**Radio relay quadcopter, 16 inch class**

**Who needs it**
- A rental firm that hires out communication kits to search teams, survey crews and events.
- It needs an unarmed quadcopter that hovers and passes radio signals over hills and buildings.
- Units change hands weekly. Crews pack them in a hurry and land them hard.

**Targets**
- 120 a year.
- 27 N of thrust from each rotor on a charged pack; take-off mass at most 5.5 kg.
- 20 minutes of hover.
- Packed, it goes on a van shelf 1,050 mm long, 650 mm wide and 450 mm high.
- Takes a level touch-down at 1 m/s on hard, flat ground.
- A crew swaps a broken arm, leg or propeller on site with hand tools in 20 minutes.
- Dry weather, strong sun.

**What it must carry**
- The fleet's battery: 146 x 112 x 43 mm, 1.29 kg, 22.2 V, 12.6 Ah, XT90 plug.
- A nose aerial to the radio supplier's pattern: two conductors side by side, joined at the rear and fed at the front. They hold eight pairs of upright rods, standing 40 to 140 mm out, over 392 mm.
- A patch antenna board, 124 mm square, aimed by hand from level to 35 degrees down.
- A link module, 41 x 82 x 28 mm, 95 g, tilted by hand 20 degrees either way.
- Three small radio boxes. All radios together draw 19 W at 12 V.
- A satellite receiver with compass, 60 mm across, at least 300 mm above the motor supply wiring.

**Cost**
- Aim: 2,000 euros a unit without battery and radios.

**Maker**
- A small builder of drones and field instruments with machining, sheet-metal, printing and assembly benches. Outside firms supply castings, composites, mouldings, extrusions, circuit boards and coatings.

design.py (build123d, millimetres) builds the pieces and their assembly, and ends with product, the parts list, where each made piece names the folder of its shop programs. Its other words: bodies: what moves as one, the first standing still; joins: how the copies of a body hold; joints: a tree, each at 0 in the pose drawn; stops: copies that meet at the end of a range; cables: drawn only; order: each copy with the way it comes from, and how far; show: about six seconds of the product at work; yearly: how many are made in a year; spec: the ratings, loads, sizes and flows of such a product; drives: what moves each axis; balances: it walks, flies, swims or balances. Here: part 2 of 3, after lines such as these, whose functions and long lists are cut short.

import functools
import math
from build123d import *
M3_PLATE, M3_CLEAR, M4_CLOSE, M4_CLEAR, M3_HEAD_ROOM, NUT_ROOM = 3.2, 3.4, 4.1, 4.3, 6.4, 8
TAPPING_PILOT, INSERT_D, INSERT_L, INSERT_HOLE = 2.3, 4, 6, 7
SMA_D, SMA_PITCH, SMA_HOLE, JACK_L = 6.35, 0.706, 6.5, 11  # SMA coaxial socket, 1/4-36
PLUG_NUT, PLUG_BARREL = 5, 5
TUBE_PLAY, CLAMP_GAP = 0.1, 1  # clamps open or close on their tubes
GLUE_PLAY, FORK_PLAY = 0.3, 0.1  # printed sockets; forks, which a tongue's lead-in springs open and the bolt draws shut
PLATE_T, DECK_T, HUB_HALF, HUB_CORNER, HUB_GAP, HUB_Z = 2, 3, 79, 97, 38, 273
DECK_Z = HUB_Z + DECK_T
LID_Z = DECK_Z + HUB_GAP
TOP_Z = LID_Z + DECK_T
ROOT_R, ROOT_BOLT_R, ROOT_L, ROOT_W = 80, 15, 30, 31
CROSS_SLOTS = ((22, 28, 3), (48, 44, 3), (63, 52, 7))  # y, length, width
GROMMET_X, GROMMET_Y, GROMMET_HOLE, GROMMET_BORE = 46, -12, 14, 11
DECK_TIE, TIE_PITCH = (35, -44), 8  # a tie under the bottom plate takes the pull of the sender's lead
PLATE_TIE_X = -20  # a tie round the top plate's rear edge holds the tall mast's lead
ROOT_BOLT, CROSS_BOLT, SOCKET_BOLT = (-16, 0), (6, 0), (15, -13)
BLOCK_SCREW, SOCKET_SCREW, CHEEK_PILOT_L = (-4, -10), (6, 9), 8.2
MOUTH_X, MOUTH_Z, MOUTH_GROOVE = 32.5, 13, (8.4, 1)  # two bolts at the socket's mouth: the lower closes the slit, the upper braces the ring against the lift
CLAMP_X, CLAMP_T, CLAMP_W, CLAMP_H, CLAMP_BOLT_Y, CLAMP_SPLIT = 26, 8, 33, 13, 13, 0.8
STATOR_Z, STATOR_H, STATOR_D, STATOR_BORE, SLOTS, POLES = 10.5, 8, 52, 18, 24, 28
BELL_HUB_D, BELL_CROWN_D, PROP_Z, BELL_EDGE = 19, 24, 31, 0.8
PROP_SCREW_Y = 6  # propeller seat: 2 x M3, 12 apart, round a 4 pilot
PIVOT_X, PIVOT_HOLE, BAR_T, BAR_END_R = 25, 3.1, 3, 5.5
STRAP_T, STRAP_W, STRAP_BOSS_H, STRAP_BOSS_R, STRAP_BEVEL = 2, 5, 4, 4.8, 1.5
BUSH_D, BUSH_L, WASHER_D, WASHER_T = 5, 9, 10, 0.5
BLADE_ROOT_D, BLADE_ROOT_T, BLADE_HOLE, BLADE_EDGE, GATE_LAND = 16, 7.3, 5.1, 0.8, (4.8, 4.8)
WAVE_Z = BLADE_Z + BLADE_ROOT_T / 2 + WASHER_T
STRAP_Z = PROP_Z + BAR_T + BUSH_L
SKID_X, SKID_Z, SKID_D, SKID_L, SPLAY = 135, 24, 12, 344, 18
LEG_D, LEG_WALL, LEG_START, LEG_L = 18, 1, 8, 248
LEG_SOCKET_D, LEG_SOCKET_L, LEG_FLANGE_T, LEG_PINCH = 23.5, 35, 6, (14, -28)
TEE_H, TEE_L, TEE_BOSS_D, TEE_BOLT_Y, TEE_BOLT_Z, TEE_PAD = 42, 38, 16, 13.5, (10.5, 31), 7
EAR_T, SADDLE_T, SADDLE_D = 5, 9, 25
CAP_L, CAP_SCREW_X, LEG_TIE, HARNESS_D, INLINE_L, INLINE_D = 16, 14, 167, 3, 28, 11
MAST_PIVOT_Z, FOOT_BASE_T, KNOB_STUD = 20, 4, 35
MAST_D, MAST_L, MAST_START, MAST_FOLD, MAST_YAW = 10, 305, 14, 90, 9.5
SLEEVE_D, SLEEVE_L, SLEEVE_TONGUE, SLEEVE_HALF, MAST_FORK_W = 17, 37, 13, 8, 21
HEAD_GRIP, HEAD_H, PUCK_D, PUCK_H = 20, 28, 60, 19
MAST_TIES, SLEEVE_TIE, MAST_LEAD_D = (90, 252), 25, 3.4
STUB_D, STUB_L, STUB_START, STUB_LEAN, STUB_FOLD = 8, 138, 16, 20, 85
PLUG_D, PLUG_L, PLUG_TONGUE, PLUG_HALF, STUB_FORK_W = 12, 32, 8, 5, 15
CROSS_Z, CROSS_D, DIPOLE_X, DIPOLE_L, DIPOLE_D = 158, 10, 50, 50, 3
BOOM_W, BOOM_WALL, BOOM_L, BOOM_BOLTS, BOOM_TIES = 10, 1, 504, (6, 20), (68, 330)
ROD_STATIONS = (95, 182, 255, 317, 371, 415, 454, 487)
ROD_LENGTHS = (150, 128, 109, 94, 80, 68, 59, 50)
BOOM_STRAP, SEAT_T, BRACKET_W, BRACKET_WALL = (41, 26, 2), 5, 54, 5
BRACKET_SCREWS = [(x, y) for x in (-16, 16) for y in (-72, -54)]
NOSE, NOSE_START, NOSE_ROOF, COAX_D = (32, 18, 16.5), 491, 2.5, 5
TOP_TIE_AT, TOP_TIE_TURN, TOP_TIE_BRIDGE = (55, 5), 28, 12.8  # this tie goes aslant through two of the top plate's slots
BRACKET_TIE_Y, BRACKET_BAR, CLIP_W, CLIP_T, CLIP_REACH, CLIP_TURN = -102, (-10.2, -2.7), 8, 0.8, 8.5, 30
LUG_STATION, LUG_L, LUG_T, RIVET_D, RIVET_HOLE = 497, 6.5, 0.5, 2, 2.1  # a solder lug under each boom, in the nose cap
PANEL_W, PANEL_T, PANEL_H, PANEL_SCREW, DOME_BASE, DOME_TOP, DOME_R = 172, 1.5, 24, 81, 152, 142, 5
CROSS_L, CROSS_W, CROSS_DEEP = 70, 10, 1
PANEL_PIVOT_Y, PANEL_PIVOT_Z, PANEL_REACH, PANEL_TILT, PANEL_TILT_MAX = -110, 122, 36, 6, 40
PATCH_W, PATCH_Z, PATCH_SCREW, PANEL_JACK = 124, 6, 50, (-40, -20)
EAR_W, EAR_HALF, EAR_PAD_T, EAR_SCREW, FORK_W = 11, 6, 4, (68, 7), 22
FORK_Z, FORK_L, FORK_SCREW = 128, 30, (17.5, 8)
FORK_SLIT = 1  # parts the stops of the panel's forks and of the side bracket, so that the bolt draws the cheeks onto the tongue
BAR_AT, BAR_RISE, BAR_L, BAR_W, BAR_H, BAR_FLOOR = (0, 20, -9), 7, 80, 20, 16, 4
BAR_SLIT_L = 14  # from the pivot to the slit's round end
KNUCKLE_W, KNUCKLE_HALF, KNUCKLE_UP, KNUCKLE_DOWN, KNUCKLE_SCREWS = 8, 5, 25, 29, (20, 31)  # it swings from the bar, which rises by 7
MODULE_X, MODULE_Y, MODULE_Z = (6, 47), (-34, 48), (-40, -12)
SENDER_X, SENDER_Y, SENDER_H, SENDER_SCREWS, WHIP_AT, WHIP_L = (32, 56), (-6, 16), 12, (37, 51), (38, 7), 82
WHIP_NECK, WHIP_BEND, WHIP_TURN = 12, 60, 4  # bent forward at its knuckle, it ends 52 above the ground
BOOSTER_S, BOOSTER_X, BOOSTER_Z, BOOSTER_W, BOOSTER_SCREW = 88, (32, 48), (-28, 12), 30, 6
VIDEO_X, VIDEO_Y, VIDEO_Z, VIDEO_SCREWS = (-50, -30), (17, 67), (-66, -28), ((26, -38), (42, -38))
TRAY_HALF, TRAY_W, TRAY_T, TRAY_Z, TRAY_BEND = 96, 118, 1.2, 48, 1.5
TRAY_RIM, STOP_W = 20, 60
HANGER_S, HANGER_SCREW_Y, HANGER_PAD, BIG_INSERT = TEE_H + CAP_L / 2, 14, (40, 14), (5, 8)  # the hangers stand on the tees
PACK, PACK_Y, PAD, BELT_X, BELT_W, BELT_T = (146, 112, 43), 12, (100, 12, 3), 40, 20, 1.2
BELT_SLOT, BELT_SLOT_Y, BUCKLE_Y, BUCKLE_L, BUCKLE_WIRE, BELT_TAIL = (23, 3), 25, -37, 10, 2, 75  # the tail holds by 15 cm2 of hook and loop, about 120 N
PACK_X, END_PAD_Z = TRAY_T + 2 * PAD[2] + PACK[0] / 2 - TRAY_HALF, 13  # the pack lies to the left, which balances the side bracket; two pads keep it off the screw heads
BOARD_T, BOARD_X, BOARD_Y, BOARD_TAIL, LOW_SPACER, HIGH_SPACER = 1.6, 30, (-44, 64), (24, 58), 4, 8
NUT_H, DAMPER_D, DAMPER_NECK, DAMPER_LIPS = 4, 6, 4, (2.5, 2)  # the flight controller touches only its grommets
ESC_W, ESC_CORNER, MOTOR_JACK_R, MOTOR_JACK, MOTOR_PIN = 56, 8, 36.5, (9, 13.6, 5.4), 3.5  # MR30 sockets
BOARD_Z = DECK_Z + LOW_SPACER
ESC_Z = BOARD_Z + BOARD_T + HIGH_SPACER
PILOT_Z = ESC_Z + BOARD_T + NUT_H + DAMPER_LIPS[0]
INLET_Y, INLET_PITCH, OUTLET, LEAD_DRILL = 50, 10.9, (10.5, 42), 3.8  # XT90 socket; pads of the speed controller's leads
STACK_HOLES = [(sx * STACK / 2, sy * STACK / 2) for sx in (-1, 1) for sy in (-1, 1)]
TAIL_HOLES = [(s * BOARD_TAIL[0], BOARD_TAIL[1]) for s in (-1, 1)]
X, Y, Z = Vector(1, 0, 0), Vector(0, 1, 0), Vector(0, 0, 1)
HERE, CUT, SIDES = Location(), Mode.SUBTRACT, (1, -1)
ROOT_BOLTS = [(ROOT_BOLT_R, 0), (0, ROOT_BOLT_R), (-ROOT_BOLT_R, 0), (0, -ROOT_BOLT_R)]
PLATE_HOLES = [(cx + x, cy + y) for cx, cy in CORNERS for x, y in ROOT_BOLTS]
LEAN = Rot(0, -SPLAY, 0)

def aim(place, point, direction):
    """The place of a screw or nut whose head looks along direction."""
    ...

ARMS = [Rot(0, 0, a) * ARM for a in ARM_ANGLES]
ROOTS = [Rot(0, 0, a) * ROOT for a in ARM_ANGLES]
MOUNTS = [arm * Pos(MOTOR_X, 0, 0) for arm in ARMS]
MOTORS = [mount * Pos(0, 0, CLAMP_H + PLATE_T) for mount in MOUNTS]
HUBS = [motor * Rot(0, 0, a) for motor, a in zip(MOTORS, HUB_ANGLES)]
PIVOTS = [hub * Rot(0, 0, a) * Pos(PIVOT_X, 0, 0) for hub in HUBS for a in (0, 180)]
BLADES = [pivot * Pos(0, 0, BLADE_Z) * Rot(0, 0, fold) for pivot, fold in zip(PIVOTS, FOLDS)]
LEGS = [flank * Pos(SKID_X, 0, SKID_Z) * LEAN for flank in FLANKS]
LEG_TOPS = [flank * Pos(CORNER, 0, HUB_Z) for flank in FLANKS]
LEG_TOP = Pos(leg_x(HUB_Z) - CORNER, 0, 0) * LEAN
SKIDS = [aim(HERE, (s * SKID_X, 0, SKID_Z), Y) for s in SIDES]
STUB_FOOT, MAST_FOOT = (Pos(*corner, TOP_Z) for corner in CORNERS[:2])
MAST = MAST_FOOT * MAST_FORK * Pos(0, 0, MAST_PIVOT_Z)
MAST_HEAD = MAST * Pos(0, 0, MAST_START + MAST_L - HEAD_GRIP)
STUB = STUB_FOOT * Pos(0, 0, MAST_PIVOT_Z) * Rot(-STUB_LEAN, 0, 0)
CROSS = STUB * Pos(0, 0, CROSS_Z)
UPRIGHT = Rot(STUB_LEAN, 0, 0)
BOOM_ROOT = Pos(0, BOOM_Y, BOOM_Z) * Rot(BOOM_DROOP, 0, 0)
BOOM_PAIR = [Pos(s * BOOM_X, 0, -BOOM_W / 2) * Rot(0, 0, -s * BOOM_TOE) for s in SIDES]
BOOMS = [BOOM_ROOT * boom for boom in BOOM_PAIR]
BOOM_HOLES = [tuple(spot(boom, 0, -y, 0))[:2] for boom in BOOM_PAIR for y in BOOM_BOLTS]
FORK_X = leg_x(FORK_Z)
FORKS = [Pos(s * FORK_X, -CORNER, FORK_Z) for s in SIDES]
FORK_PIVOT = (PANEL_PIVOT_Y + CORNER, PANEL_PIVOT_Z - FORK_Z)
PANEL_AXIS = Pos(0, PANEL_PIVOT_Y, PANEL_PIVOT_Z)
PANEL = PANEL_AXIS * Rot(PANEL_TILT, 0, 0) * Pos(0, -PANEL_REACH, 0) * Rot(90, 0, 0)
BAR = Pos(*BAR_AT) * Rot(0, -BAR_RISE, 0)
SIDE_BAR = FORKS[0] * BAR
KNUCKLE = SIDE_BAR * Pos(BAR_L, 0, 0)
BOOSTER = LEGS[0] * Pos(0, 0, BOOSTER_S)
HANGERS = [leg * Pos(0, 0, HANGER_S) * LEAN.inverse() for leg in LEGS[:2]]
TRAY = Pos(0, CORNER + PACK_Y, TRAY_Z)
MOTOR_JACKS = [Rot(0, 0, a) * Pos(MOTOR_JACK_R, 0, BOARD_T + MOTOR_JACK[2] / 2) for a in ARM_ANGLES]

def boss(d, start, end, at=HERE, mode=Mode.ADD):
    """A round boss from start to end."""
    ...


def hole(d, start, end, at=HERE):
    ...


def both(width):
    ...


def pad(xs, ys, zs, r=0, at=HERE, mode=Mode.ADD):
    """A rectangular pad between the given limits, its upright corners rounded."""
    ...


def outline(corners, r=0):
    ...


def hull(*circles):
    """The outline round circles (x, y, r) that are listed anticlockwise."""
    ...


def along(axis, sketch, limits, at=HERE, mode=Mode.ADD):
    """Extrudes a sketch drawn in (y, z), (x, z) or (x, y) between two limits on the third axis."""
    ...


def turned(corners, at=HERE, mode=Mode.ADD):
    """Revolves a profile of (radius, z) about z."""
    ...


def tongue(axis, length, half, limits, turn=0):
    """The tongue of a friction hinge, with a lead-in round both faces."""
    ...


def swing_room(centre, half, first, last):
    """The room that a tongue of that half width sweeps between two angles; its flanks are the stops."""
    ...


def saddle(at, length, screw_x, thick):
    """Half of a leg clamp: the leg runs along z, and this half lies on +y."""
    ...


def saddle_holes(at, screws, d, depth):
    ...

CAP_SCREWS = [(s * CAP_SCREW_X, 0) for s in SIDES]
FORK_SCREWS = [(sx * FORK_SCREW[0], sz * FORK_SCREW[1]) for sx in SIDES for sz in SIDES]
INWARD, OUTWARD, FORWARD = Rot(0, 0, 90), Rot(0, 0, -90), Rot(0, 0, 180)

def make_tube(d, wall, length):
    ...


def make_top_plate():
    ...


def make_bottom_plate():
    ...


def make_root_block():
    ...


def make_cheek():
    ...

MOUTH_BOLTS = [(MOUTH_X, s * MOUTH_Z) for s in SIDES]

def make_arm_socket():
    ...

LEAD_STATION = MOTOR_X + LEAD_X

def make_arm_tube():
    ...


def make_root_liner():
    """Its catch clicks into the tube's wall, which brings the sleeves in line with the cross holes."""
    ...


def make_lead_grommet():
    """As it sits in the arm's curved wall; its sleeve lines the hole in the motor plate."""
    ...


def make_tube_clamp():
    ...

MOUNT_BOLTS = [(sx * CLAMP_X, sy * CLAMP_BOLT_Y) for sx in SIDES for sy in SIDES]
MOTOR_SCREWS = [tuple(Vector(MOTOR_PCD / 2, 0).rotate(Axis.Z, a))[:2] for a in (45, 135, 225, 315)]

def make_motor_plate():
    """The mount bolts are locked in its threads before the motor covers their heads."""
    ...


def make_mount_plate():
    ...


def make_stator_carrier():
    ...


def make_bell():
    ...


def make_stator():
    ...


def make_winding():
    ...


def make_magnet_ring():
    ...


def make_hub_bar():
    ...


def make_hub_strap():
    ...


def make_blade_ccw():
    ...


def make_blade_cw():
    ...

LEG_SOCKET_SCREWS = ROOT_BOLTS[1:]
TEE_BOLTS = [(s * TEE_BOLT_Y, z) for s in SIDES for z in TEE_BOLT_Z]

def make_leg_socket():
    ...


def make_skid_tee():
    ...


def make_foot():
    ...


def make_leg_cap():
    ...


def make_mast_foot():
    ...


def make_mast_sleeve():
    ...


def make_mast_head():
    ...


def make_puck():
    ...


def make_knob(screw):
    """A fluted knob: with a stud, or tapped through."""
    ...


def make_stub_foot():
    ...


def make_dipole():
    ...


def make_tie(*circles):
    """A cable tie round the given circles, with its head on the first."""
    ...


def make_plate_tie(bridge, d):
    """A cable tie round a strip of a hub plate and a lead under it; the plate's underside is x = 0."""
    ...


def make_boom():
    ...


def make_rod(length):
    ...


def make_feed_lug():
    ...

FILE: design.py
def make_boom_bracket():
    """Its origin is under the middle of the bottom plate."""
    seat = Pos(0, 0, -HUB_Z) * BOOM_ROOT * Pos(0, 0, -BOOM_W)
    with BuildPart() as bracket:
        pad(both(BRACKET_W), (-79, -47), (-12, 0), 3)
        pad(both(BRACKET_W), (-34, 14), (-SEAT_T, 0), 3, seat)
        cheek = outline([(-50, 0), (-82, 0), (-150, -10), (-170, -23), (-170, -32.5), (-112, -32.5), (-50, -12)], 1)
        for s in SIDES:
            along("x", cheek, sorted((s * BRACKET_W / 2, s * (BRACKET_W / 2 - BRACKET_WALL))))
        pad(both(BRACKET_W - 2), (0, 4), (-1, 17), at=seat)
        along("x", outline([(-88, -8), (-124, -13), (-118, -26), (-88, -17)], 2), both(2 * BRACKET_W), mode=CUT)
        pad(both(18), (-70, -56), (-12, 0), 3, mode=CUT)
        for x, y in BOOM_HOLES:
            hole(M3_CLEAR, (x, y, 1), (x, y, -SEAT_T), seat)
        for x, y in BRACKET_SCREWS:
            hole(TAPPING_PILOT, (x, y, 0), (x, y, -12))
    return bracket.part


COAX_X = (BOOM_W + COAX_D) / 2 + 0.1


def make_nose_cap():
    """Built at the boom root's origin. It is open to the rear wherever a wire lies, so it goes on after the soldering; the room round the lugs is then potted."""
    w, length, h = NOSE
    front, floor = -NOSE_START - length, -BOOM_W - 2.3
    with BuildPart() as cap:
        along("y", outline([(-w / 2, NOSE_ROOF - h), (w / 2, NOSE_ROOF - h), (w / 2, NOSE_ROOF), (-w / 2, NOSE_ROOF)], 2), (front, -NOSE_START))
        fillet(cap.edges().group_by(Axis.Y)[0], 1)
        boss(COAX_D + 6, (COAX_X, 3 - NOSE_START, 0), (COAX_X, -NOSE_START - 12, 0), BOOM_PAIR[0])
        boss(4, (-3, -NOSE_START, NOSE_ROOF - 0.5), (-3, -NOSE_START - 9, NOSE_ROOF - 0.5))
        for boom in BOOM_PAIR:
            pad(both(BOOM_W + 0.5), (-BOOM_L, 5 - NOSE_START), both(BOOM_W + GLUE_PLAY), at=boom, mode=CUT)
            pad(both(6), (-BOOM_L - 1, 5 - NOSE_START), (floor + BOOM_W / 2, 0), at=boom, mode=CUT)
        hole(COAX_D + 0.6, (COAX_X, 5 - NOSE_START, 0), (COAX_X, -NOSE_START - 10, 0), BOOM_PAIR[0])
        pad((-9, w / 2 - 1.7), (front + 1.5, 0.5 - BOOM_L), (floor, -3.5), mode=CUT)
        pad(both(8), (-BOOM_L, -NOSE_START), (floor, -3.5), mode=CUT)  # the slot for the core wire
        pad((9, w / 2 - 1.7), (-BOOM_L, -NOSE_START - 9), (-9, -3.5), mode=CUT)
    return cap.part


# ---------------------------------------------------------------- panel
def square(half):
    return [(sx * half, sy * half) for sx in SIDES for sy in SIDES]


EAR_HOLES = [(sx * EAR_SCREW[0], sy * EAR_SCREW[1]) for sx in SIDES for sy in SIDES]


def dome(inset, bottom):
    """The cover's raised middle, or with an inset the room under it."""
    with BuildPart() as raised:
        with BuildSketch(Plane.XY.offset(bottom)):
            RectangleRounded(DOME_BASE - 2 * inset, DOME_BASE - 2 * inset, DOME_R + 1 - inset)
        with BuildSketch(Plane.XY.offset(PANEL_H - inset)):
            RectangleRounded(DOME_TOP - 2 * inset, DOME_TOP - 2 * inset, DOME_R + 1 - inset)
        loft()
        fillet(raised.edges().group_by(Axis.Z)[-1], 3.5 - inset)
        for a in (0, 90):
            with BuildSketch(Plane.XY.offset(PANEL_H - inset)) as bead:
                RectangleRounded(CROSS_L + inset, CROSS_W + inset, 3, a)
            extrude(bead.sketch, -CROSS_DEEP, taper=45, mode=CUT)
    return raised.part


def make_panel_cover():
    with BuildPart() as cover:
        pad(both(PANEL_W), both(PANEL_W), (PANEL_T, 2 * PANEL_T), 2)
        add(dome(0, 2 * PANEL_T))
        add(dome(PANEL_T, PANEL_T), mode=CUT)
        for x, y in square(PANEL_SCREW):
            hole(M3_CLEAR, (x, y, 0), (x, y, 5))
    return cover.part


def make_panel_back():
    with BuildPart() as back:
        with BuildSketch():
            RectangleRounded(PANEL_W, PANEL_W, 2)
            with Locations(*square(PANEL_SCREW), *EAR_HOLES):
                Circle(M3_CLEAR / 2, mode=CUT)
            with Locations(*square(PATCH_SCREW)):
                Circle(4.2 / 2, mode=CUT)
            with Locations(PANEL_JACK):
                Circle(SMA_HOLE / 2, mode=CUT)
        extrude(amount=PANEL_T)
    return back.part


def make_patch_board():
    with BuildPart() as board:
        pad(both(PATCH_W), both(PATCH_W), (PATCH_Z, PATCH_Z + 1), 3)
        boss(SMA_D, (*PANEL_JACK, PATCH_Z), (*PANEL_JACK, -8))
        for x, y in square(PATCH_SCREW):
            hole(M3_PLATE, (x, y, 0), (x, y, 10))
    return board.part


def make_panel_ear():
    inner, outer = FORK_X - EAR_W / 2, FORK_X + EAR_W / 2
    with BuildPart() as ear:
        pad((EAR_SCREW[0] - 7, outer), both(26), (-EAR_PAD_T, 0), 3)
        add(Pos(0, 0, -PANEL_REACH) * tongue("x", PANEL_REACH - EAR_HALF - 1, EAR_HALF, (inner, outer), 90))
        along("y", outline([(74, -1), (74, -EAR_PAD_T), (inner, -18), (outer, -18), (outer, -1)]), both(2 * EAR_HALF))
        hole(M4_CLEAR, (inner, 0, -PANEL_REACH), (outer, 0, -PANEL_REACH))
        for x, y in EAR_HOLES[:2]:
            hole(M3_CLEAR, (x, y, 0), (x, y, -EAR_PAD_T))
    return ear.part


@functools.cache
def make_right_fork():
    y, z = FORK_PIVOT
    with BuildPart() as fork:
        saddle(LEAN * FORWARD, FORK_L, FORK_SCREW[0], EAR_T)
        along("x", hull((y, z, 12), (-9, -6, 5), (-9, 7, 5)), both(FORK_W))
        along("x", swing_room((y, z), EAR_HALF, 180, 180 + PANEL_TILT_MAX), both(EAR_W + FORK_PLAY), mode=CUT)
        pad(both(EAR_W), (y + 11, -17), (-30, 30), 2, mode=CUT)
        pad(both(FORK_SLIT), (y - 15, y + 15), (-30, 30), mode=CUT)
        hole(M4_CLEAR, (-20, y, z), (20, y, z))
        saddle_holes(LEAN * FORWARD, FORK_SCREWS, M3_CLEAR, EAR_T)
    return fork.part


def make_left_fork():
    with BuildPart() as fork:
        add(make_right_fork())
        mirror(about=Plane.YZ, mode=Mode.REPLACE)
    return fork.part


# ---------------------------------------------------------------- side bracket and modules
def make_side_bracket():
    floor = BAR_FLOOR - BAR_H / 2
    with BuildPart() as bracket:
        saddle(LEAN, FORK_L, FORK_SCREW[0], SADDLE_T)
        along("y", outline([(-8, -BAR_H / 2), (BAR_L, -BAR_H / 2), (BAR_L, BAR_H / 2), (-8, BAR_H / 2)], 2), both(BAR_W), BAR)
        along("z", outline([(-8, -14), (24, -14), (34, -9), (-8, -9)]), both(BAR_H - 2), BAR)
        boss(22, (BAR_L, -BAR_W / 2, 0), (BAR_L, BAR_W / 2, 0), BAR)
        along("y", swing_room((BAR_L, 0), KNUCKLE_HALF, -KNUCKLE_DOWN, KNUCKLE_UP), both(KNUCKLE_W + FORK_PLAY), BAR, CUT)
        along("z", outline([(20, 3 - BAR_W / 2), (66, 3 - BAR_W / 2), (55, BAR_W / 2 - 3), (20, BAR_W / 2 - 3)], 2), (floor, BAR_H), BAR, CUT)
        along("z", hull(*[(BAR_L + s * BAR_SLIT_L, 0, FORK_SLIT / 2) for s in SIDES]), both(2 * BAR_H), BAR, CUT)
        hole(M4_CLEAR, (BAR_L, -20, 0), (BAR_L, 20, 0), BAR)
        for x in SENDER_SCREWS:
            hole(M3_CLEAR, (x, 0, 0), (x, 0, -BAR_H), BAR)
        saddle_holes(LEAN, FORK_SCREWS, TAPPING_PILOT, SADDLE_T)
    return bracket.part


def make_knuckle():
    seat = MODULE_Z[1] + BAR_FLOOR
    with BuildPart() as knuckle:
        add(tongue("y", 14, KNUCKLE_HALF, both(KNUCKLE_W)))
        along("y", outline([(13, MODULE_Z[1]), (36, MODULE_Z[1]), (36, -4), (20, KNUCKLE_HALF), (13, KNUCKLE_HALF)], 1), both(BAR_W))
        hole(M4_CLEAR, (0, -10, 0), (0, 10, 0))
        pad((KNUCKLE_SCREWS[0], 36), both(3), (seat + 2, KNUCKLE_HALF), mode=CUT)
        for x in KNUCKLE_SCREWS:
            hole(M3_CLEAR, (x, 0, MODULE_Z[1]), (x, 0, seat))
            hole(M3_HEAD_ROOM, (x, 0, seat), (x, 0, 10))
    return knuckle.part


MODULE_MID = (sum(MODULE_X) / 2, sum(MODULE_Z) / 2)


def make_olive_module():
    (x0, x1), (y0, y1), (z0, z1), (xm, zm) = MODULE_X, MODULE_Y, MODULE_Z, MODULE_MID
    with BuildPart() as module:
        along("y", outline([(x0, z1), (x0, z0 + 9), (x0 + 7, z0), (x1 - 7, z0), (x1, z0 + 9), (x1, z1)], 1.5), MODULE_Y)
        for x, s in ((x0, 1), (x1, -1)):
            for y, t in ((y0, 1), (y1, -1)):
                along("z", outline([(x - s, y - t), (x + 7 * s, y - t), (x - s, y + 7 * t)]), MODULE_Z, mode=CUT)
        along("x", outline([(y0 - 1, z0 - 1), (y0 + 6, z0 - 1), (y0 - 1, z0 + 8)]), MODULE_X, mode=CUT)
        along("y", hull((xm - 4, zm + 1, 2.2), (xm + 4, zm + 1, 2.2)), (y0, y0 + 5), mode=CUT)
        with BuildSketch(Plane.XY.offset(z1)):
            with Locations((xm, y0 + 14.5)), GridLocations(7.5, 3.4, 5, 5):
                SlotOverall(6, 1.6)
        extrude(amount=-1.5, mode=CUT)
        boss(SMA_D, (xm, y1, zm), (xm, y1 + 8, zm))
        for x in KNUCKLE_SCREWS:
            hole(3, (x, 0, z1), (x, 0, z1 - 6))
    return module.part


SENDER_Z = (-BAR_H / 2 - SENDER_H, -BAR_H / 2)


def make_video_sender():
    with BuildPart() as sender:
        pad(SENDER_X, SENDER_Y, SENDER_Z, 2)
        for k in range(4):
            pad((45 + 2.6 * k, 46.2 + 2.6 * k), SENDER_Y, (SENDER_Z[0], SENDER_Z[0] + 3), mode=CUT)
        boss(SMA_D, (*WHIP_AT, SENDER_Z[0]), (*WHIP_AT, SENDER_Z[0] - 6))
        for x in SENDER_SCREWS:
            hole(3, (x, 0, SENDER_Z[1]), (x, 0, SENDER_Z[1] - 6))
    return sender.part


def make_whip():
    free = WHIP_L - WHIP_NECK
    with BuildPart() as whip:
        turned([(0, -WHIP_NECK), (3, -WHIP_NECK), (4.5, -9), (4.5, 0), (SMA_D / 2, 0), (SMA_D / 2, -7), (0, -7)])
        boss(8, (-3.8, 0, -WHIP_NECK), (3.8, 0, -WHIP_NECK))
        turned([(0, -free), (4.5, -free), (7.5, 4 - free), (7.5, 25 - free), (3.5, 31 - free), (3.5, 0), (0, 0)], Pos(0, 0, -WHIP_NECK) * Rot(-WHIP_BEND, 0, 0))
    return whip.part


def make_booster_block():
    face = BOOSTER_X[0]
    with BuildPart() as block:
        saddle(OUTWARD, 24, CAP_SCREW_X, SADDLE_T)
        pad((6, face), both(BOOSTER_W - 4), both(24), 2)
        saddle_holes(OUTWARD, CAP_SCREWS, TAPPING_PILOT, SADDLE_T)
        for s in SIDES:
            hole(M3_CLEAR, (0, 0, s * BOOSTER_SCREW), (face, 0, s * BOOSTER_SCREW))
            hole(M3_HEAD_ROOM, (0, 0, s * BOOSTER_SCREW), (face - BAR_FLOOR, 0, s * BOOSTER_SCREW))
    return block.part


BOOSTER_JACKS = [Pos(BOOSTER_X[1] - 6, 0, BOOSTER_Z[1]), aim(HERE, (BOOSTER_X[1] - 6, BOOSTER_W / 2, BOOSTER_Z[0] + 8), Y)]


def make_booster():
    with BuildPart() as booster:
        pad(BOOSTER_X, both(BOOSTER_W), BOOSTER_Z, 1.5)
        for jack in BOOSTER_JACKS:
            with BuildSketch(Plane(jack)):
                RegularPolygon(4.6, 6)
            extrude(amount=5)
            boss(SMA_D, (0, 0, 0), (0, 0, JACK_L), jack)
        for s in SIDES:  # the lid's seam
            pad((BOOSTER_X[0] + 3, BOOSTER_X[0] + 3.5), sorted((s * (BOOSTER_W / 2 - 0.4), s * BOOSTER_W)), BOOSTER_Z, mode=CUT)
        for s in SIDES:
            hole(3, (BOOSTER_X[0], 0, s * BOOSTER_SCREW), (BOOSTER_X[0] + 6, 0, s * BOOSTER_SCREW))
    return booster.part


def make_coax_plug():
    with BuildPart() as plug:
        with BuildSketch():
            RegularPolygon(4.6, 6)
        extrude(amount=PLUG_NUT + 1)
        boss(COAX_D + 1.5, (0, 0, PLUG_NUT), (0, 0, PLUG_NUT + PLUG_BARREL))
        hole(SMA_D, (0, 0, 0), (0, 0, PLUG_NUT))
    return plug.part


def make_video_bracket():
    face, lean = VIDEO_X[1], LEAN.inverse()
    with BuildPart() as bracket:
        saddle(lean, FORK_L, FORK_SCREW[0], SADDLE_T)
        along("z", outline([(face, 9), (-22, 4), (4, 4), (4, 13), (face + BAR_FLOOR, 30), (face, 30)]), (-14, -6))
        along("x", outline([(10, -6), (10, -20), (20, -44), (49, -44), (49, -32), (30, -6)], 2), (face, face + BAR_FLOOR))
        saddle_holes(lean, FORK_SCREWS, TAPPING_PILOT, SADDLE_T)
        for y, z in VIDEO_SCREWS:
            hole(M3_CLEAR, (face, y, z), (face + BAR_FLOOR, y, z))
    return bracket.part


VIDEO_JACK = (sum(VIDEO_X) / 2 - 2, VIDEO_Y[0] + 8)


def make_video_receiver():
    with BuildPart() as receiver:
        pad(VIDEO_X, VIDEO_Y, VIDEO_Z, 2.5)
        boss(SMA_D, (*VIDEO_JACK, VIDEO_Z[1]), (*VIDEO_JACK, VIDEO_Z[1] + 9))
        for y, z in VIDEO_SCREWS:
            hole(3, (VIDEO_X[1], y, z), (VIDEO_X[1] - 6, y, z))
    return receiver.part


# ---------------------------------------------------------------- battery
HANGER_FACE, HANGER_UP = TRAY_HALF - HANGERS[0].position.X, HANGERS[0].position.Z - TRAY_Z
TRAY_CORNER = TRAY_BEND + TRAY_T
TRAY_FLOOR = (TRAY_HALF - TRAY_CORNER, TRAY_W / 2 - TRAY_CORNER)  # half the flat between the bends
STOP_L = TRAY_HALF - TRAY_T - PACK_X - PACK[0] / 2  # a foam block fills the tray beyond the pack


def make_tray_hanger():
    d, length = BIG_INSERT
    with BuildPart() as hanger:
        saddle(LEAN * INWARD, CAP_L, CAP_SCREW_X, SADDLE_T)
        pad((HANGER_FACE, -5), both(HANGER_PAD[0]), both(HANGER_PAD[1]), 2)
        pad((HANGER_FACE - 5, -15), both(2 * HANGER_SCREW_Y - 12), both(20), 2, mode=CUT)
        saddle_holes(LEAN * INWARD, CAP_SCREWS, TAPPING_PILOT, SADDLE_T)
        for s in SIDES:
            hole(d, (HANGER_FACE, s * HANGER_SCREW_Y, 0), (HANGER_FACE + length + 2, s * HANGER_SCREW_Y, 0))
    return hanger.part


def tray_flank():
    """One of the tray's upright ends above its bend, as (y, z)."""
    half, top, ear = TRAY_FLOOR[1], HANGER_UP + 7, HANGER_PAD[0] / 2 + 2
    with BuildSketch() as flank:
        Polygon((-half, TRAY_CORNER), (half, TRAY_CORNER), (half, TRAY_RIM), (ear - PACK_Y, top), (-ear - PACK_Y, top), (-half, TRAY_RIM), align=None)
        fillet([v for v in flank.vertices() if v.Y > TRAY_CORNER + 1], 4)
        with Locations(*[(s * HANGER_SCREW_Y - PACK_Y, HANGER_UP) for s in SIDES]):
            Circle(M4_CLEAR / 2, mode=CUT)
    return flank.sketch


def tray_rim():
    """One of the tray's long sides above its bend, as (x, z)."""
    half = TRAY_FLOOR[0]
    with BuildSketch() as rim:
        Polygon((-half, TRAY_CORNER), (half, TRAY_CORNER), (half, TRAY_RIM), (-half, TRAY_RIM), align=None)
        fillet(rim.vertices().group_by(Axis.Y)[-1], 4)
    return rim.sketch


def tray_floor():
    """The flat between the bends; each strap is woven through two slots, which keep it in place when it is open."""
    with BuildSketch() as floor:
        Rectangle(2 * TRAY_FLOOR[0], 2 * TRAY_FLOOR[1])
        with Locations((PACK_X, 0)), GridLocations(2 * BELT_X, 2 * BELT_SLOT_Y, 2, 2):
            RectangleRounded(*BELT_SLOT, 1, mode=CUT)
    return floor.sketch


def make_battery_tray():
    with BuildSketch() as bend:
        with Locations((0, TRAY_CORNER)):
            Circle(TRAY_CORNER)
            Circle(TRAY_BEND, mode=CUT)
            Rectangle(TRAY_CORNER, TRAY_CORNER, align=(Align.MIN, Align.MAX), mode=Mode.INTERSECT)
    with BuildPart() as tray:
        along("z", tray_floor(), (0, TRAY_T))
        for a, reach, half in ((0, *TRAY_FLOOR), (180, *TRAY_FLOOR), (90, *TRAY_FLOOR[::-1]), (270, *TRAY_FLOOR[::-1])):
            along("y", bend.sketch, both(2 * half), Rot(0, 0, a) * Pos(reach, 0, 0))
        for s in SIDES:
            along("x", tray_flank(), sorted((s * TRAY_HALF, s * (TRAY_HALF - TRAY_T))))
            along("y", tray_rim(), sorted((s * TRAY_W / 2, s * (TRAY_W / 2 - TRAY_T))))
    return tray.part


def make_battery_pad():
    with BuildPart() as mat:
        pad(both(PAD[0]), both(PAD[1]), (0, PAD[2]), 3)
    return mat.part


def make_pack_stop():
    with BuildPart() as stop:
        pad((-STOP_L, 0), both(STOP_W), (0, PAD[1]), 3)
    return stop.part


def make_battery():
    with BuildPart() as pack:
        pad(both(PACK[0]), both(PACK[1]), (0, PACK[2]))
        fillet(pack.edges(), 4)
    return pack.part


def make_battery_strap():
    """Round tray and pack; its running end goes through the buckle on top, is pulled to the rear and pressed onto itself. Built on the tray's underside."""
    top, wide, r = TRAY_T + PAD[2] + PACK[2], both(BELT_W), BUCKLE_WIRE / 2
    side = [(TRAY_FLOOR[1], TRAY_CORNER, TRAY_CORNER), (TRAY_W / 2 - 0.1, TRAY_RIM, 0.1), (PACK[1] / 2 - 4, top - 4, 4)]
    wrap = side + [(-y, z, r) for y, z, r in side[::-1]]
    slot, bars = BELT_SLOT_Y - BELT_T / 2, top + BELT_T + r
    with BuildPart() as strap:
        along("x", hull(*[(y, z, r + BELT_T) for y, z, r in wrap]), wide)
        along("x", hull(*wrap), wide, mode=CUT)
        pad(wide, both(2 * (slot + BELT_T)), (-BELT_T, TRAY_T + BELT_T))
        pad(wide, both(2 * slot), (-BELT_T, TRAY_T), mode=CUT)
        pad(wide, (BUCKLE_Y - BUCKLE_L / 2, BUCKLE_Y + BUCKLE_L / 2), (top, top + BELT_T), mode=CUT)
        for s in SIDES:
            bar = BUCKLE_Y + s * BUCKLE_L / 2
            along("x", hull((bar, bars, r + BELT_T), (bar + s * 9, top + BELT_T, BELT_T)), wide)
        pad(wide, (BUCKLE_Y + BUCKLE_L / 2, BUCKLE_Y + BUCKLE_L / 2 + BELT_TAIL), (top + BELT_T, top + 2 * BELT_T))
        with BuildSketch(Plane.XY.offset(bars - r)):
            with Locations((0, BUCKLE_Y)):
                RectangleRounded(BELT_W + 1 + 2 * BUCKLE_WIRE, BUCKLE_L + BUCKLE_WIRE, BUCKLE_WIRE)
                Rectangle(BELT_W + 1, BUCKLE_L - BUCKLE_WIRE, mode=CUT)
        extrude(amount=BUCKLE_WIRE)
    return strap.part


# ---------------------------------------------------------------- electronics
def make_power_board():
    with BuildPart() as board:
        pad(both(2 * BOARD_X), BOARD_Y, (0, BOARD_T), 3)
        for x, y in STACK_HOLES + TAIL_HOLES:
            hole(M3_PLATE, (x, y, 0), (x, y, BOARD_T))
        for s in SIDES:
            for x, y in ((INLET_PITCH / 2, INLET_Y), OUTLET):
                hole(LEAD_DRILL, (s * x, y, 0), (s * x, y, BOARD_T))
    return board.part

def make_speed_controller():
    length, wide, high = MOTOR_JACK
    with BuildPart() as esc:
        pad(both(ESC_W), both(ESC_W), (0, BOARD_T))
        chamfer(esc.edges().filter_by(Axis.Z), ESC_CORNER)
        with Locations((0, 0, BOARD_T / 2)):
            with GridLocations(7, 6, 6, 3):
                Box(6, 5, BOARD_T + 2.4)
            with GridLocations(7, 24, 2, 2):
                Box(6, 5, BOARD_T + 2.4)
        pad(both(12), (-ESC_W / 2, 5 - ESC_W / 2), (BOARD_T, BOARD_T + 3))
        for jack in MOTOR_JACKS:
            pad((-length, 0), both(wide), both(high), at=jack)
            along("x", plug_key(0), (-6, 0), jack, CUT)
        for x, y in STACK_HOLES:
            hole(M3_PLATE, (x, y, 0), (x, y, BOARD_T))
    return esc.part


def plug_key(grown):
    """The section of the motor plug's nose: two cut corners let it in one way only."""
    y, z = MOTOR_JACK[1] / 2 - 0.8 + grown, MOTOR_JACK[2] / 2 - 0.8 + grown
    return outline([(-y, -z), (y - 1.2, -z), (y, 1.2 - z), (y, z - 1.2), (y - 1.2, z), (-y, z)])


def make_motor_plug():
    length, wide, high = MOTOR_JACK
    with BuildPart() as plug:
        along("x", plug_key(0.02), (-5.5, 0))
        pad((0, length), both(wide), both(high), 1)
    return plug.part


def make_damper():
    (low, high), lip, neck = DAMPER_LIPS, DAMPER_D / 2, DAMPER_NECK / 2
    with BuildPart() as damper:
        turned([(1.5, -low), (lip, -low), (lip, 0), (neck, 0), (neck, BOARD_T), (lip, BOARD_T), (lip, BOARD_T + high), (1.5, BOARD_T + high)])
    return damper.part


def make_flight_controller():
    with BuildPart() as pilot:
        pad(both(38), both(38), (0, BOARD_T), 3)
        pad(both(12), both(12), (BOARD_T, BOARD_T + 1.5))
        for a in range(0, 360, 90):
            pad(both(16), (14, 19), (BOARD_T, BOARD_T + 4), at=Rot(0, 0, a))
        for x, y in STACK_HOLES:
            hole(DAMPER_NECK, (x, y, 0), (x, y, BOARD_T))
    return pilot.part


def make_battery_socket():
    with BuildPart() as socket:
        pad(both(21), (1.5, 24.5), (0, 10))
        pad(both(18.6), (13, 24.5), (1.2, 8.8), mode=CUT)
        for s in SIDES:
            boss(3.6, (s * INLET_PITCH / 2, 0, -BOARD_T - 1), (s * INLET_PITCH / 2, 0, 6.5))
            boss(3, (s * INLET_PITCH / 2, 0, 4.5), (s * INLET_PITCH / 2, 2, 4.5))
    return socket.part


def make_battery_plug():
    with BuildPart() as plug:
        pad(both(18.64), (13.5, 24.5), (1.18, 8.82))
        pad(both(21), (24.5, 44), (0, 10), 1.5)
    return plug.part


def make_inline_plug():
    end = INLINE_L / 2
    with BuildPart() as plug:
        turned([(0, -end), (2.5, -end), (4, -8), (4, -3), (INLINE_D / 2, -3), (INLINE_D / 2, 3), (4, 3), (4, 8), (2.5, end), (0, end)])
    return plug.part


def make_grommet():
    groove, bore = GROMMET_HOLE / 2, GROMMET_BORE / 2
    with BuildPart() as grommet:
        turned([(bore, -1.5), (groove + 1, -1.5), (groove + 1, 0), (groove, 0), (groove, DECK_T), (groove + 1, DECK_T), (groove + 1, DECK_T + 1.5), (bore, DECK_T + 1.5)])
    return grommet.part


# ---------------------------------------------------------------- standard parts
def make_button_screw(d, length):
    with BuildPart() as screw:
        with BuildSketch(Plane.XZ):
            with BuildLine():
                Polyline((0.4 * d, 0.55 * d), (0, 0.55 * d), (0, -length), (d / 2, -length), (d / 2, 0), (0.95 * d, 0), (0.95 * d, 0.08 * d))
                RadiusArc((0.95 * d, 0.08 * d), (0.4 * d, 0.55 * d), -d)
            make_face()
        revolve(axis=Axis.Z)
        with BuildSketch(Plane.XY.offset(0.55 * d)):
            RegularPolygon(d / 3, 6, major_radius=False)
        extrude(amount=-0.35 * d, mode=CUT)
    return screw.part


def make_cap_screw(d, length):
    head, key = {3: (2.75, 2.5), 4: (3.5, 3)}[d]
    with BuildPart() as screw:
        turned([(0, -length), (d / 2, -length), (d / 2, 0), (head, 0), (head, 0.9 * d), (head - 0.09 * d, d), (0, d)])
        with BuildSketch(Plane.XY.offset(d)):
            RegularPolygon(key / 2, 6, major_radius=False)
        extrude(amount=-0.55 * d, mode=CUT)
    return screw.part


def make_rivet(d, grip):
    head, high = 0.875 * d, 0.6 * d
    with BuildPart() as rivet:
        with BuildSketch(Plane.XZ):
            with BuildLine():
                Polyline((head, 0), (d / 2, 0), (d / 2, -grip), (head, -grip))
                TangentArc((0, high), (head, 0), tangent=(1, 0))
                TangentArc((0, -grip - high), (head, -grip), tangent=(1, 0))
                Line((0, high), (0, -grip - high))
            make_face()
        revolve(axis=Axis.Z)
    return rivet.part


def make_tapping_screw(length):
    with BuildPart() as screw:
        turned([(0, -length), (0.3, -length), (1.45, 2.3 - length), (1.45, 0), (2.75, 0), (2.75, 1.4), (1.8, 2.4), (0, 2.4)])
        for a in (0, 90):
            pad(both(2.8), both(0.7), (1.2, 2.4), at=Rot(0, 0, a), mode=CUT)
    return screw.part


def make_lock_nut(d):
    flats, high, whole = {3: (5.5, 2.4, 4), 4: (7, 3.2, 5)}[d]
    with BuildPart() as nut:
        with BuildSketch():
            RegularPolygon(flats / 2, 6, major_radius=False)
        extrude(amount=high)
        turned([(0, high), (0.47 * flats, high), (0.4 * flats, whole), (0, whole)])
        hole(d, (0, 0, 0), (0, 0, whole))
    return nut.part


def make_ring(bore, d, length):
    return make_tube(d, (d - bore) / 2, length)


# ---------------------------------------------------------------- where the copies stand
def on_top(holes, z, place=HERE):
    return [place * Pos(x, y, z) for x, y in holes]


def below(holes, z, place=HERE):
    return [aim(place, (x, y, z), -Z) for x, y in holes]


def flank_of(arm, xz, side):
    return aim(arm, (xz[0], side * (ROOT_W / 2 + PLATE_T), xz[1]), Y * side)


def mouth_of(arm, xz, side):
    return flank_of(arm, xz, side) * Pos(0, 0, -PLATE_T - MOUTH_GROOVE[1])


def under_plate(point, run):
    """The place of a plate tie, whose lead runs along z."""
    return Location(Plane(point, x_dir=Z, z_dir=run))


def clamp_screws(place, screws):
    return [aim(place, (x, EAR_T + CLAMP_GAP / 2, z), Y) for x, z in screws]


def rods(k):
    """The two rods of a pair: one stands up, the other hangs down, and the booms take turns."""
    ups = (1, -1) if k % 2 == 0 else (-1, 1)
    return [aim(boom, (0, -ROD_STATIONS[k], -up * BOOM_W / 2), Z * up) for boom, up in zip(BOOMS, ups)]


FACING = (-1, -1, 1, 1)  # the side of each arm root on which its bolts have their heads
FOOT_HOLES = PLATE_HOLES[:8]  # the two rear corners
CAPS = [BOOSTER * INWARD] + [hanger * LEAN * OUTWARD for hanger in HANGERS]
FORK_CLAMPS = [FORKS[0] * LEAN * FORWARD, FORKS[1] * LEAN.inverse() * FORWARD]
CABLE_CLIP = ARMS[0] * Pos(SOCKET_SCREW[0], -ROOT_W / 2 - PLATE_T, SOCKET_SCREW[1]) * Rot(90, 0, 0) * Rot(0, 0, CLIP_TURN)
CLIPPED = 4  # the cheek screw that also holds the clip
AT = {
    "Root block": ROOTS,
    "Insert": [p for root in ROOTS for p in on_top(ROOT_BOLTS, HUB_GAP, root * Rot(0, 0, 45)) + below(ROOT_BOLTS, 0, root * Rot(0, 0, 45))],
    "Plate screw": on_top([h for h in PLATE_HOLES if h not in FOOT_HOLES], TOP_Z),
    "Foot screw": on_top(FOOT_HOLES, TOP_Z + FOOT_BASE_T),
    "Corner screw": [p for top in LEG_TOPS for p in below(ROOT_BOLTS[:1], 0, top)],
    "Socket screw": [p for top in LEG_TOPS for p in below(LEG_SOCKET_SCREWS, -LEG_FLANGE_T, top)],
    "Root cheek": [arm * Pos(0, y, 0) * Rot(90, 0, 0) for arm in ARMS for y in (ROOT_W / 2 + PLATE_T, -ROOT_W / 2)],
    "Root bolt": [flank_of(arm, ROOT_BOLT, s) for arm, s in zip(ARMS, FACING)],
    "Root nut": [flank_of(arm, ROOT_BOLT, -s) for arm, s in zip(ARMS, FACING)],
    "Cheek bolt": [flank_of(arm, xz, s) for arm, s in zip(ARMS, FACING) for xz in (CROSS_BOLT, SOCKET_BOLT)],
    "Cheek nut": [flank_of(arm, xz, -s) for arm, s in zip(ARMS, FACING) for xz in (CROSS_BOLT, SOCKET_BOLT)],
    "Cheek screw": [flank_of(arm, xz, s) for arm in ARMS for s in SIDES for xz in (BLOCK_SCREW, SOCKET_SCREW)],
    "Mouth bolt": [mouth_of(arm, xz, s) for arm, s in zip(ARMS, FACING) for xz in MOUTH_BOLTS],
    "Mouth nut": [mouth_of(arm, xz, -s) for arm, s in zip(ARMS, FACING) for xz in MOUTH_BOLTS],
    "Lead grommet": [arm * Pos(LEAD_STATION, 0, 0) for arm in ARMS],
    "Motor plug": [Pos(0, 0, ESC_Z) * jack for jack in MOTOR_JACKS],
    "Tube clamp": [mount * Rot(a, 0, 0) * Pos(s * CLAMP_X, 0, 0) for mount in MOUNTS for a in (0, 180) for s in SIDES],
    "Motor plate": [mount * Pos(0, 0, CLAMP_H) for mount in MOUNTS],
    "Mount plate": [mount * Pos(0, 0, -CLAMP_H - PLATE_T) for mount in MOUNTS],
    "Mount bolt": [p for motor in MOTORS for p in on_top(MOUNT_BOLTS, 0, motor)],
    "Mount nut": [p for mount in MOUNTS for p in below(MOUNT_BOLTS, -CLAMP_H - PLATE_T, mount)],
    "Motor screw": [p for motor in MOTORS for p in below(MOTOR_SCREWS, -PLATE_T, motor)],
    "Stator": [motor * Pos(0, 0, STATOR_Z) for motor in MOTORS],
    "Hub bar": [hub * Pos(0, 0, PROP_Z) for hub in HUBS],
    "Hub strap": [hub * Pos(0, 0, STRAP_Z) for hub in HUBS],
    "Propeller screw": [hub * Pos(0, s * PROP_SCREW_Y, PROP_Z + BAR_T) for hub in HUBS for s in SIDES],
    "Blade screw": [pivot * Pos(0, 0, STRAP_Z + STRAP_BOSS_H) for pivot in PIVOTS],
    "Blade nut": [aim(pivot, (0, 0, PROP_Z), -Z) for pivot in PIVOTS],
    "Blade bush": [pivot * Pos(0, 0, PROP_Z + BAR_T) for pivot in PIVOTS],
    "Blade washer": [pivot * Pos(0, 0, z) for pivot in PIVOTS for z in (PROP_Z + BAR_T, WAVE_Z - WASHER_T)],
    "Wave washer": [pivot * Pos(0, 0, WAVE_Z) for pivot in PIVOTS],
    "Leg": [leg * Pos(0, 0, LEG_START) for leg in LEGS],
    "Leg bolt": [aim(top * LEG_TOP, (LEG_PINCH[0], -6, LEG_PINCH[1]), -Y) for top in LEG_TOPS],
    "Leg nut": [aim(top * LEG_TOP, (LEG_PINCH[0], 6, LEG_PINCH[1]), Y) for top in LEG_TOPS],
    "Tee bolt": [aim(leg, (TEE_PAD, y, z), X) for leg in LEGS for y, z in TEE_BOLTS],
    "Tee nut": [aim(leg, (-TEE_PAD, y, z), -X) for leg in LEGS for y, z in TEE_BOLTS],
    "Skid": [skid * Pos(0, 0, -SKID_L / 2) for skid in SKIDS],
    "Rubber foot": [aim(skid, (0, 0, s * SKID_L / 2), Z * s) for skid in SKIDS for s in SIDES],
    "Clamp screw": [p for clamp in FORK_CLAMPS for p in clamp_screws(clamp, FORK_SCREWS)] + [p for cap in CAPS for p in clamp_screws(cap, CAP_SCREWS)],
    "Mast knob": [aim(MAST, (MAST_FORK_W / 2, 0, 0), X)],
    "Mast nut": [aim(MAST, (-MAST_FORK_W / 2, 0, 0), -X)],
    "Mast tie": [MAST * Pos(0, 0, z) for z in MAST_TIES],
    "Stub bolt": [aim(STUB, (STUB_FORK_W / 2, 0, 0), X)],
    "Stub nut": [aim(STUB, (-STUB_FORK_W / 2, 0, 0), -X)],
    "Dipole": [CROSS * Pos(s * DIPOLE_X, 0, 0) * UPRIGHT for s in SIDES],
    "Bracket screw": on_top(BRACKET_SCREWS, DECK_Z),
    "Boom bolt": on_top(BOOM_HOLES, BOOM_STRAP[2], BOOM_ROOT),
    "Boom nut": below(BOOM_HOLES, -BOOM_W - SEAT_T, BOOM_ROOT),
    "Boom tie": [BOOMS[0] * Pos(0, -y, 0) * Rot(90, 0, 0) * Rot(0, 0, 90) for y in BOOM_TIES],
    "Feed lug": [boom * Pos(0, -LUG_STATION, -BOOM_W / 2) for boom in BOOMS],
    "Feed rivet": [aim(boom, (0, -LUG_STATION, -BOOM_W / 2 - LUG_T), -Z) for boom in BOOMS],
    "Coax plug": [BOOSTER * BOOSTER_JACKS[0] * Pos(0, 0, JACK_L - PLUG_NUT)],
    "Panel standoff": on_top(square(PATCH_SCREW), 0, PANEL),
    "Patch screw": on_top(square(PATCH_SCREW), PATCH_Z + 1, PANEL),
    "Panel screw": on_top(square(PANEL_SCREW), 2 * PANEL_T, PANEL),
    "Panel nut": below(square(PANEL_SCREW), 0, PANEL),
    "Panel ear": [PANEL, PANEL * Rot(0, 0, 180)],
    "Ear screw": on_top(EAR_HOLES, PANEL_T, PANEL),
    "Ear nut": below(EAR_HOLES, -EAR_PAD_T, PANEL),
    "Pivot bolt": [aim(PANEL_AXIS, (s * (FORK_X + FORK_W / 2), 0, 0), X * s) for s in SIDES],
    "Knuckle bolt": [aim(KNUCKLE, (0, -BAR_W / 2, 0), -Y)],
    "Pivot nut": [aim(PANEL_AXIS, (s * (FORK_X - FORK_W / 2), 0, 0), X * -s) for s in SIDES] + [aim(KNUCKLE, (0, BAR_W / 2, 0), Y)],
    "Module screw": [KNUCKLE * Pos(x, 0, MODULE_Z[1] + BAR_FLOOR) for x in KNUCKLE_SCREWS] + [SIDE_BAR * Pos(x, 0, BAR_FLOOR - BAR_H / 2) for x in SENDER_SCREWS]
    + [aim(BOOSTER, (BOOSTER_X[0] - BAR_FLOOR, 0, s * BOOSTER_SCREW), -X) for s in SIDES] + [aim(FORKS[1], (VIDEO_X[1] + BAR_FLOOR, y, z), X) for y, z in VIDEO_SCREWS],
    "Whip antenna": [SIDE_BAR * Pos(*WHIP_AT, SENDER_Z[0]) * Rot(0, 0, WHIP_TURN)],
    "Hanger insert": [aim(hanger, (HANGER_FACE, s * HANGER_SCREW_Y, 0), -X) for hanger in HANGERS for s in SIDES],
    "Tray screw": [aim(hanger, (HANGER_FACE - TRAY_T, s * HANGER_SCREW_Y, 0), -X) for hanger in HANGERS for s in SIDES],
    "Battery pad": [*[TRAY * Pos(PACK_X, s * (PACK[1] - PAD[1] - 8) / 2, TRAY_T) for s in SIDES],
                    *[TRAY * Pos(TRAY_T + k * PAD[2] - TRAY_HALF, 0, END_PAD_Z) * Location(Plane.YZ) for k in (0, 1)]],
    "Battery strap": [TRAY * Pos(PACK_X + s * BELT_X, 0, 0) for s in SIDES],
    "Stack screw": below(STACK_HOLES, HUB_Z),
    "Tail screw": below(TAIL_HOLES, HUB_Z),
    "Deck nut": on_top(STACK_HOLES, DECK_Z),
    "Low spacer": on_top(TAIL_HOLES, DECK_Z),
    "High spacer": on_top(STACK_HOLES, BOARD_Z + BOARD_T),
    "Damper": on_top(STACK_HOLES, PILOT_Z),
    "Damper nut": on_top(STACK_HOLES, PILOT_Z + BOARD_T + DAMPER_LIPS[1]),
    "Stack nut": on_top(STACK_HOLES, ESC_Z + BOARD_T) + on_top(TAIL_HOLES, BOARD_Z + BOARD_T),
    "Grommet": on_top([(s * GROMMET_X, GROMMET_Y) for s in SIDES], HUB_Z),
}
AT["Cheek screw"][CLIPPED - 1] *= Pos(0, 0, 2 * CLIP_T)
MAST_LEAD = Vector((MAST_D + MAST_LEAD_D) / 2 + 0.1, 0).rotate(Axis.Z, 100)
STUB_LEAD = Vector((STUB_D + MAST_LEAD_D) / 2 + 0.1, 0).rotate(Axis.Z, 240)
SLEEVE_LEAD = Vector((SLEEVE_D + MAST_LEAD_D) / 2 + 0.1, 0).rotate(Axis.Z, 62)
LEG_LEAD_R = (LEG_D + HARNESS_D) / 2 + 0.1
LEG_LEAD, SENDER_LEAD = Vector(0, -LEG_LEAD_R), Vector(0, -LEG_LEAD_R - 0.3).rotate(Axis.Z, -28)
LEAD_TIES = [LEGS[2] * Pos(0, 0, LEG_TIE) * Rot(0, 0, -60), LEGS[3] * Pos(0, 0, LEG_TIE) * Rot(0, 0, 90)]  # each with its lead on +x
PLATE_BRIDGE = HUB_HALF - CROSS_SLOTS[-1][0] - CROSS_SLOTS[-1][2] / 2
PLATE_TIE, SENDER_TIE = under_plate((PLATE_TIE_X, HUB_HALF - PLATE_BRIDGE / 2, LID_Z), X), under_plate((*DECK_TIE, HUB_Z), -Y)
BRACKET_TIE = Location(Plane((BRACKET_W / 2, BRACKET_TIE_Y, HUB_Z), x_dir=Z, z_dir=Y))
TOP_TIE = Location(Plane((*TOP_TIE_AT, TOP_Z), x_dir=-Z, z_dir=Y.rotate(Axis.Z, -TOP_TIE_TURN)))  # its lead lies on the plate
TIED_COAX = (-1.5, -BRACKET_WALL - COAX_D / 2 - 0.2)
COAX_SLEEVE = aim(HERE, (118, 60, 260), (0.33, -0.1, -0.94))
INLINE_PLUG = Pos(137.5, 56, 192) * Rot(0, -10, 0) * Rot(180, 0, 0)  # it hangs tied to the coaxial cable
PLUG_COAX = -(INLINE_D + COAX_D) / 2 - 0.1

if __name__ == "__main__":
    m3x6, m3x8, m3x12, m3x14, m3x18, m3x20, m3x22, m3x35 = (make_button_screw(3, n) for n in (6, 8, 12, 14, 18, 20, 22, 35))
    m4x10, m4x30, nut3, nut4 = make_button_screw(4, 10), make_button_screw(4, 30), make_lock_nut(3), make_lock_nut(4)
    cap3x40, cap4x45, tapping9, tapping13 = make_cap_screw(3, 40), make_cap_screw(4, 45), make_tapping_screw(9.5), make_tapping_screw(13)
    root_block, cheek, arm_socket, arm_tube, tube_clamp = make_root_block(), make_cheek(), make_arm_socket(), make_arm_tube(), make_tube_clamp()
    motor_plate, mount_plate, lead_grommet, motor_plug, root_liner = make_motor_plate(), make_mount_plate(), make_lead_grommet(), make_motor_plug(), make_root_liner()
    carrier, stator, winding, bell, magnet_ring = make_stator_carrier(), make_stator(), make_winding(), make_bell(), make_magnet_ring()
    hub_bar, hub_strap, blade_ccw, blade_cw = make_hub_bar(), make_hub_strap(), make_blade_ccw(), make_blade_cw()
    blade_bush, blade_washer, wave_washer = make_ring(PIVOT_HOLE, BUSH_D, BUSH_L), make_ring(BLADE_HOLE, WASHER_D, WASHER_T), make_ring(BLADE_HOLE, WASHER_D, STRAP_Z - WAVE_Z)
    leg_socket, leg, tee, skid, foot = make_leg_socket(), make_tube(LEG_D, LEG_WALL, LEG_L), make_skid_tee(), make_tube(SKID_D, LEG_WALL, SKID_L), make_foot()
    leg_cap, hanger, ear, boom, dipole, battery_strap = make_leg_cap(), make_tray_hanger(), make_panel_ear(), make_boom(), make_dipole(), make_battery_strap()
    rod, feed_lug, rivet = [make_rod(length) for length in ROD_LENGTHS], make_feed_lug(), make_rivet(RIVET_D, BOOM_WALL + LUG_T)
    battery_pad, big_insert = make_battery_pad(), make_ring(4, BIG_INSERT[0], -BIG_INSERT[1])
    insert, standoff, grommet = make_ring(3, INSERT_D, -INSERT_L), make_ring(3, 4.2, PATCH_Z), make_grommet()
    low_spacer, high_spacer, damper = make_ring(3.2, 6, LOW_SPACER), make_ring(3.2, 6, HIGH_SPACER), make_damper()
    mast_tie = make_tie((0, 0, MAST_D / 2), (MAST_LEAD.X, MAST_LEAD.Y, MAST_LEAD_D / 2 + 0.2))
    stub_tie = make_tie((0, 0, STUB_D / 2), (-STUB_LEAD.X, -STUB_LEAD.Y, MAST_LEAD_D / 2 + 0.2))
    cross_tie = make_tie((0, 0, PLUG_D / 2), (0, PLUG_D / 2 - 0.8, 2.6))
    sleeve_tie = make_tie((0, 0, SLEEVE_D / 2), (*tuple(SLEEVE_LEAD.rotate(Axis.Z, 45))[:2], MAST_LEAD_D / 2 + 0.2))
    leg_tie = make_tie((0, 0, LEG_D / 2), (-SENDER_LEAD.X, -SENDER_LEAD.Y, HARNESS_D / 2 + 0.6), (0, -LEG_LEAD.Y, HARNESS_D / 2 + 0.6))
    lead_tie = make_tie((0, 0, LEG_D / 2), (LEG_LEAD_R, 0, HARNESS_D / 2 + 0.2))
    plug_tie = make_tie((0, 0, INLINE_D / 2), (0, PLUG_COAX, COAX_D / 2 + 0.2))
    low, high = BRACKET_BAR
    bracket_tie = make_tie((low, -BRACKET_WALL, 0.05), (*TIED_COAX, COAX_D / 2 + 0.5), (high, 0, 0.05), (low, 0, 0.05))
    half = BOOM_W / 2
    boom_tie = make_tie((-half, half, 0.05), (-half, -half, 0.05), (0, -COAX_X, COAX_D / 2 + 0.2), (half, -half, 0.05), (half, half, 0.05))
    assembly = Compound(children=[
        Pos(0, 0, HUB_Z) * make_bottom_plate(),  # Bottom plate-1
        Pos(0, 0, LID_Z) * make_top_plate(),  # Top plate-1
        *[p * root_block for p in ROOTS],  # Root block
        *[p * insert for p in AT["Insert"]],  # Insert
        *[p * m3x8 for p in AT["Plate screw"]],  # Plate screw
        *[p * m3x12 for p in AT["Foot screw"]],  # Foot screw
        *[p * m3x8 for p in AT["Corner screw"]],  # Corner screw
        *[p * m3x14 for p in AT["Socket screw"]],  # Socket screw
        *[p * cheek for p in AT["Root cheek"]],  # Root cheek
        *[p * cap4x45 for p in AT["Root bolt"]],  # Root bolt
        *[p * nut4 for p in AT["Root nut"]],  # Root nut
        *[p * cap3x40 for p in AT["Cheek bolt"]],  # Cheek bolt
        *[p * nut3 for p in AT["Cheek nut"]],  # Cheek nut
        *[p * tapping9 for p in AT["Cheek screw"]],  # Cheek screw
        *[p * arm_socket for p in ARMS],  # Arm socket
        *[p * m3x35 for p in AT["Mouth bolt"]],  # Mouth bolt
        *[p * nut3 for p in AT["Mouth nut"]],  # Mouth nut
        *[p * arm_tube for p in ARMS],  # Arm tube
        *[p * root_liner for p in ARMS],  # Root liner
        *[p * lead_grommet for p in AT["Lead grommet"]],  # Lead grommet
        *[p * tube_clamp for p in AT["Tube clamp"]],  # Tube clamp
        *[p * motor_plate for p in AT["Motor plate"]],  # Motor plate
        *[p * mount_plate for p in AT["Mount plate"]],  # Mount plate
        *[p * m3x35 for p in AT["Mount bolt"]],  # Mount bolt
        *[p * nut3 for p in AT["Mount nut"]],  # Mount nut
        *[p * m3x8 for p in AT["Motor screw"]],  # Motor screw
        *[p * carrier for p in MOTORS],  # Stator carrier
        *[p * stator for p in AT["Stator"]],  # Stator
        *[p * winding for p in AT["Stator"]],  # Stator winding
        *[p * bell for p in HUBS],  # Bell
        *[p * magnet_ring for p in HUBS],  # Magnet ring
        *[p * motor_plug for p in AT["Motor plug"]],  # Motor plug
        *[p * hub_bar for p in AT["Hub bar"][0::2]],  # Black hub bar
        *[p * hub_bar for p in AT["Hub bar"][1::2]],  # Red hub bar
        *[p * hub_strap for p in AT["Hub strap"][0::2]],  # Black hub strap
        *[p * hub_strap for p in AT["Hub strap"][1::2]],  # Red hub strap
        *[p * blade_ccw for p in BLADES[0:2] + BLADES[4:6]],  # Blade CCW
        *[p * blade_cw for p in BLADES[2:4] + BLADES[6:8]],  # Blade CW
        *[p * blade_bush for p in AT["Blade bush"]],  # Blade bush
        *[p * blade_washer for p in AT["Blade washer"]],  # Blade washer
        *[p * wave_washer for p in AT["Wave washer"]],  # Wave washer
        *[p * m3x22 for p in AT["Blade screw"]],  # Blade screw
        *[p * nut3 for p in AT["Blade nut"]],  # Blade nut
        *[p * m3x8 for p in AT["Propeller screw"]],  # Propeller screw
        *[p * leg_socket for p in LEG_TOPS],  # Leg socket
        *[p * leg for p in AT["Leg"]],  # Leg
        *[p * m3x18 for p in AT["Leg bolt"]],  # Leg bolt
        *[p * nut3 for p in AT["Leg nut"]],  # Leg nut
        *[p * tee for p in LEGS],  # Skid tee
        *[p * m3x20 for p in AT["Tee bolt"]],  # Tee bolt
        *[p * nut3 for p in AT["Tee nut"]],  # Tee nut
        *[p * skid for p in AT["Skid"]],  # Skid
        *[p * foot for p in AT["Rubber foot"]],  # Rubber foot
        *[p * leg_cap for p in CAPS],  # Leg cap
        *[p * tapping13 for p in AT["Clamp screw"]],  # Clamp screw
        MAST_FOOT * make_mast_foot(),  # Mast foot-1
        MAST * make_mast_sleeve(),  # Mast sleeve-1
        MAST * Pos(0, 0, MAST_START) * make_tube(MAST_D, LEG_WALL, MAST_L),  # Mast tube-1
        MAST_HEAD * make_mast_head(),  # Mast head-1
        MAST_HEAD * Pos(0, 0, HEAD_H) * make_puck(),  # Satellite puck-1
        AT["Mast knob"][0] * make_knob(KNOB_STUD),  # Mast knob-1
        AT["Mast nut"][0] * make_knob(0),  # Mast nut-1
        *[p * mast_tie for p in AT["Mast tie"]],  # Mast tie
        MAST * Pos(0, 0, SLEEVE_TIE) * Rot(0, 0, -45) * sleeve_tie,  # Sleeve tie-1
        PLATE_TIE * make_plate_tie(PLATE_BRIDGE, MAST_LEAD_D),  # Plate tie-1
        STUB_FOOT * make_stub_foot(),  # Stub foot-1
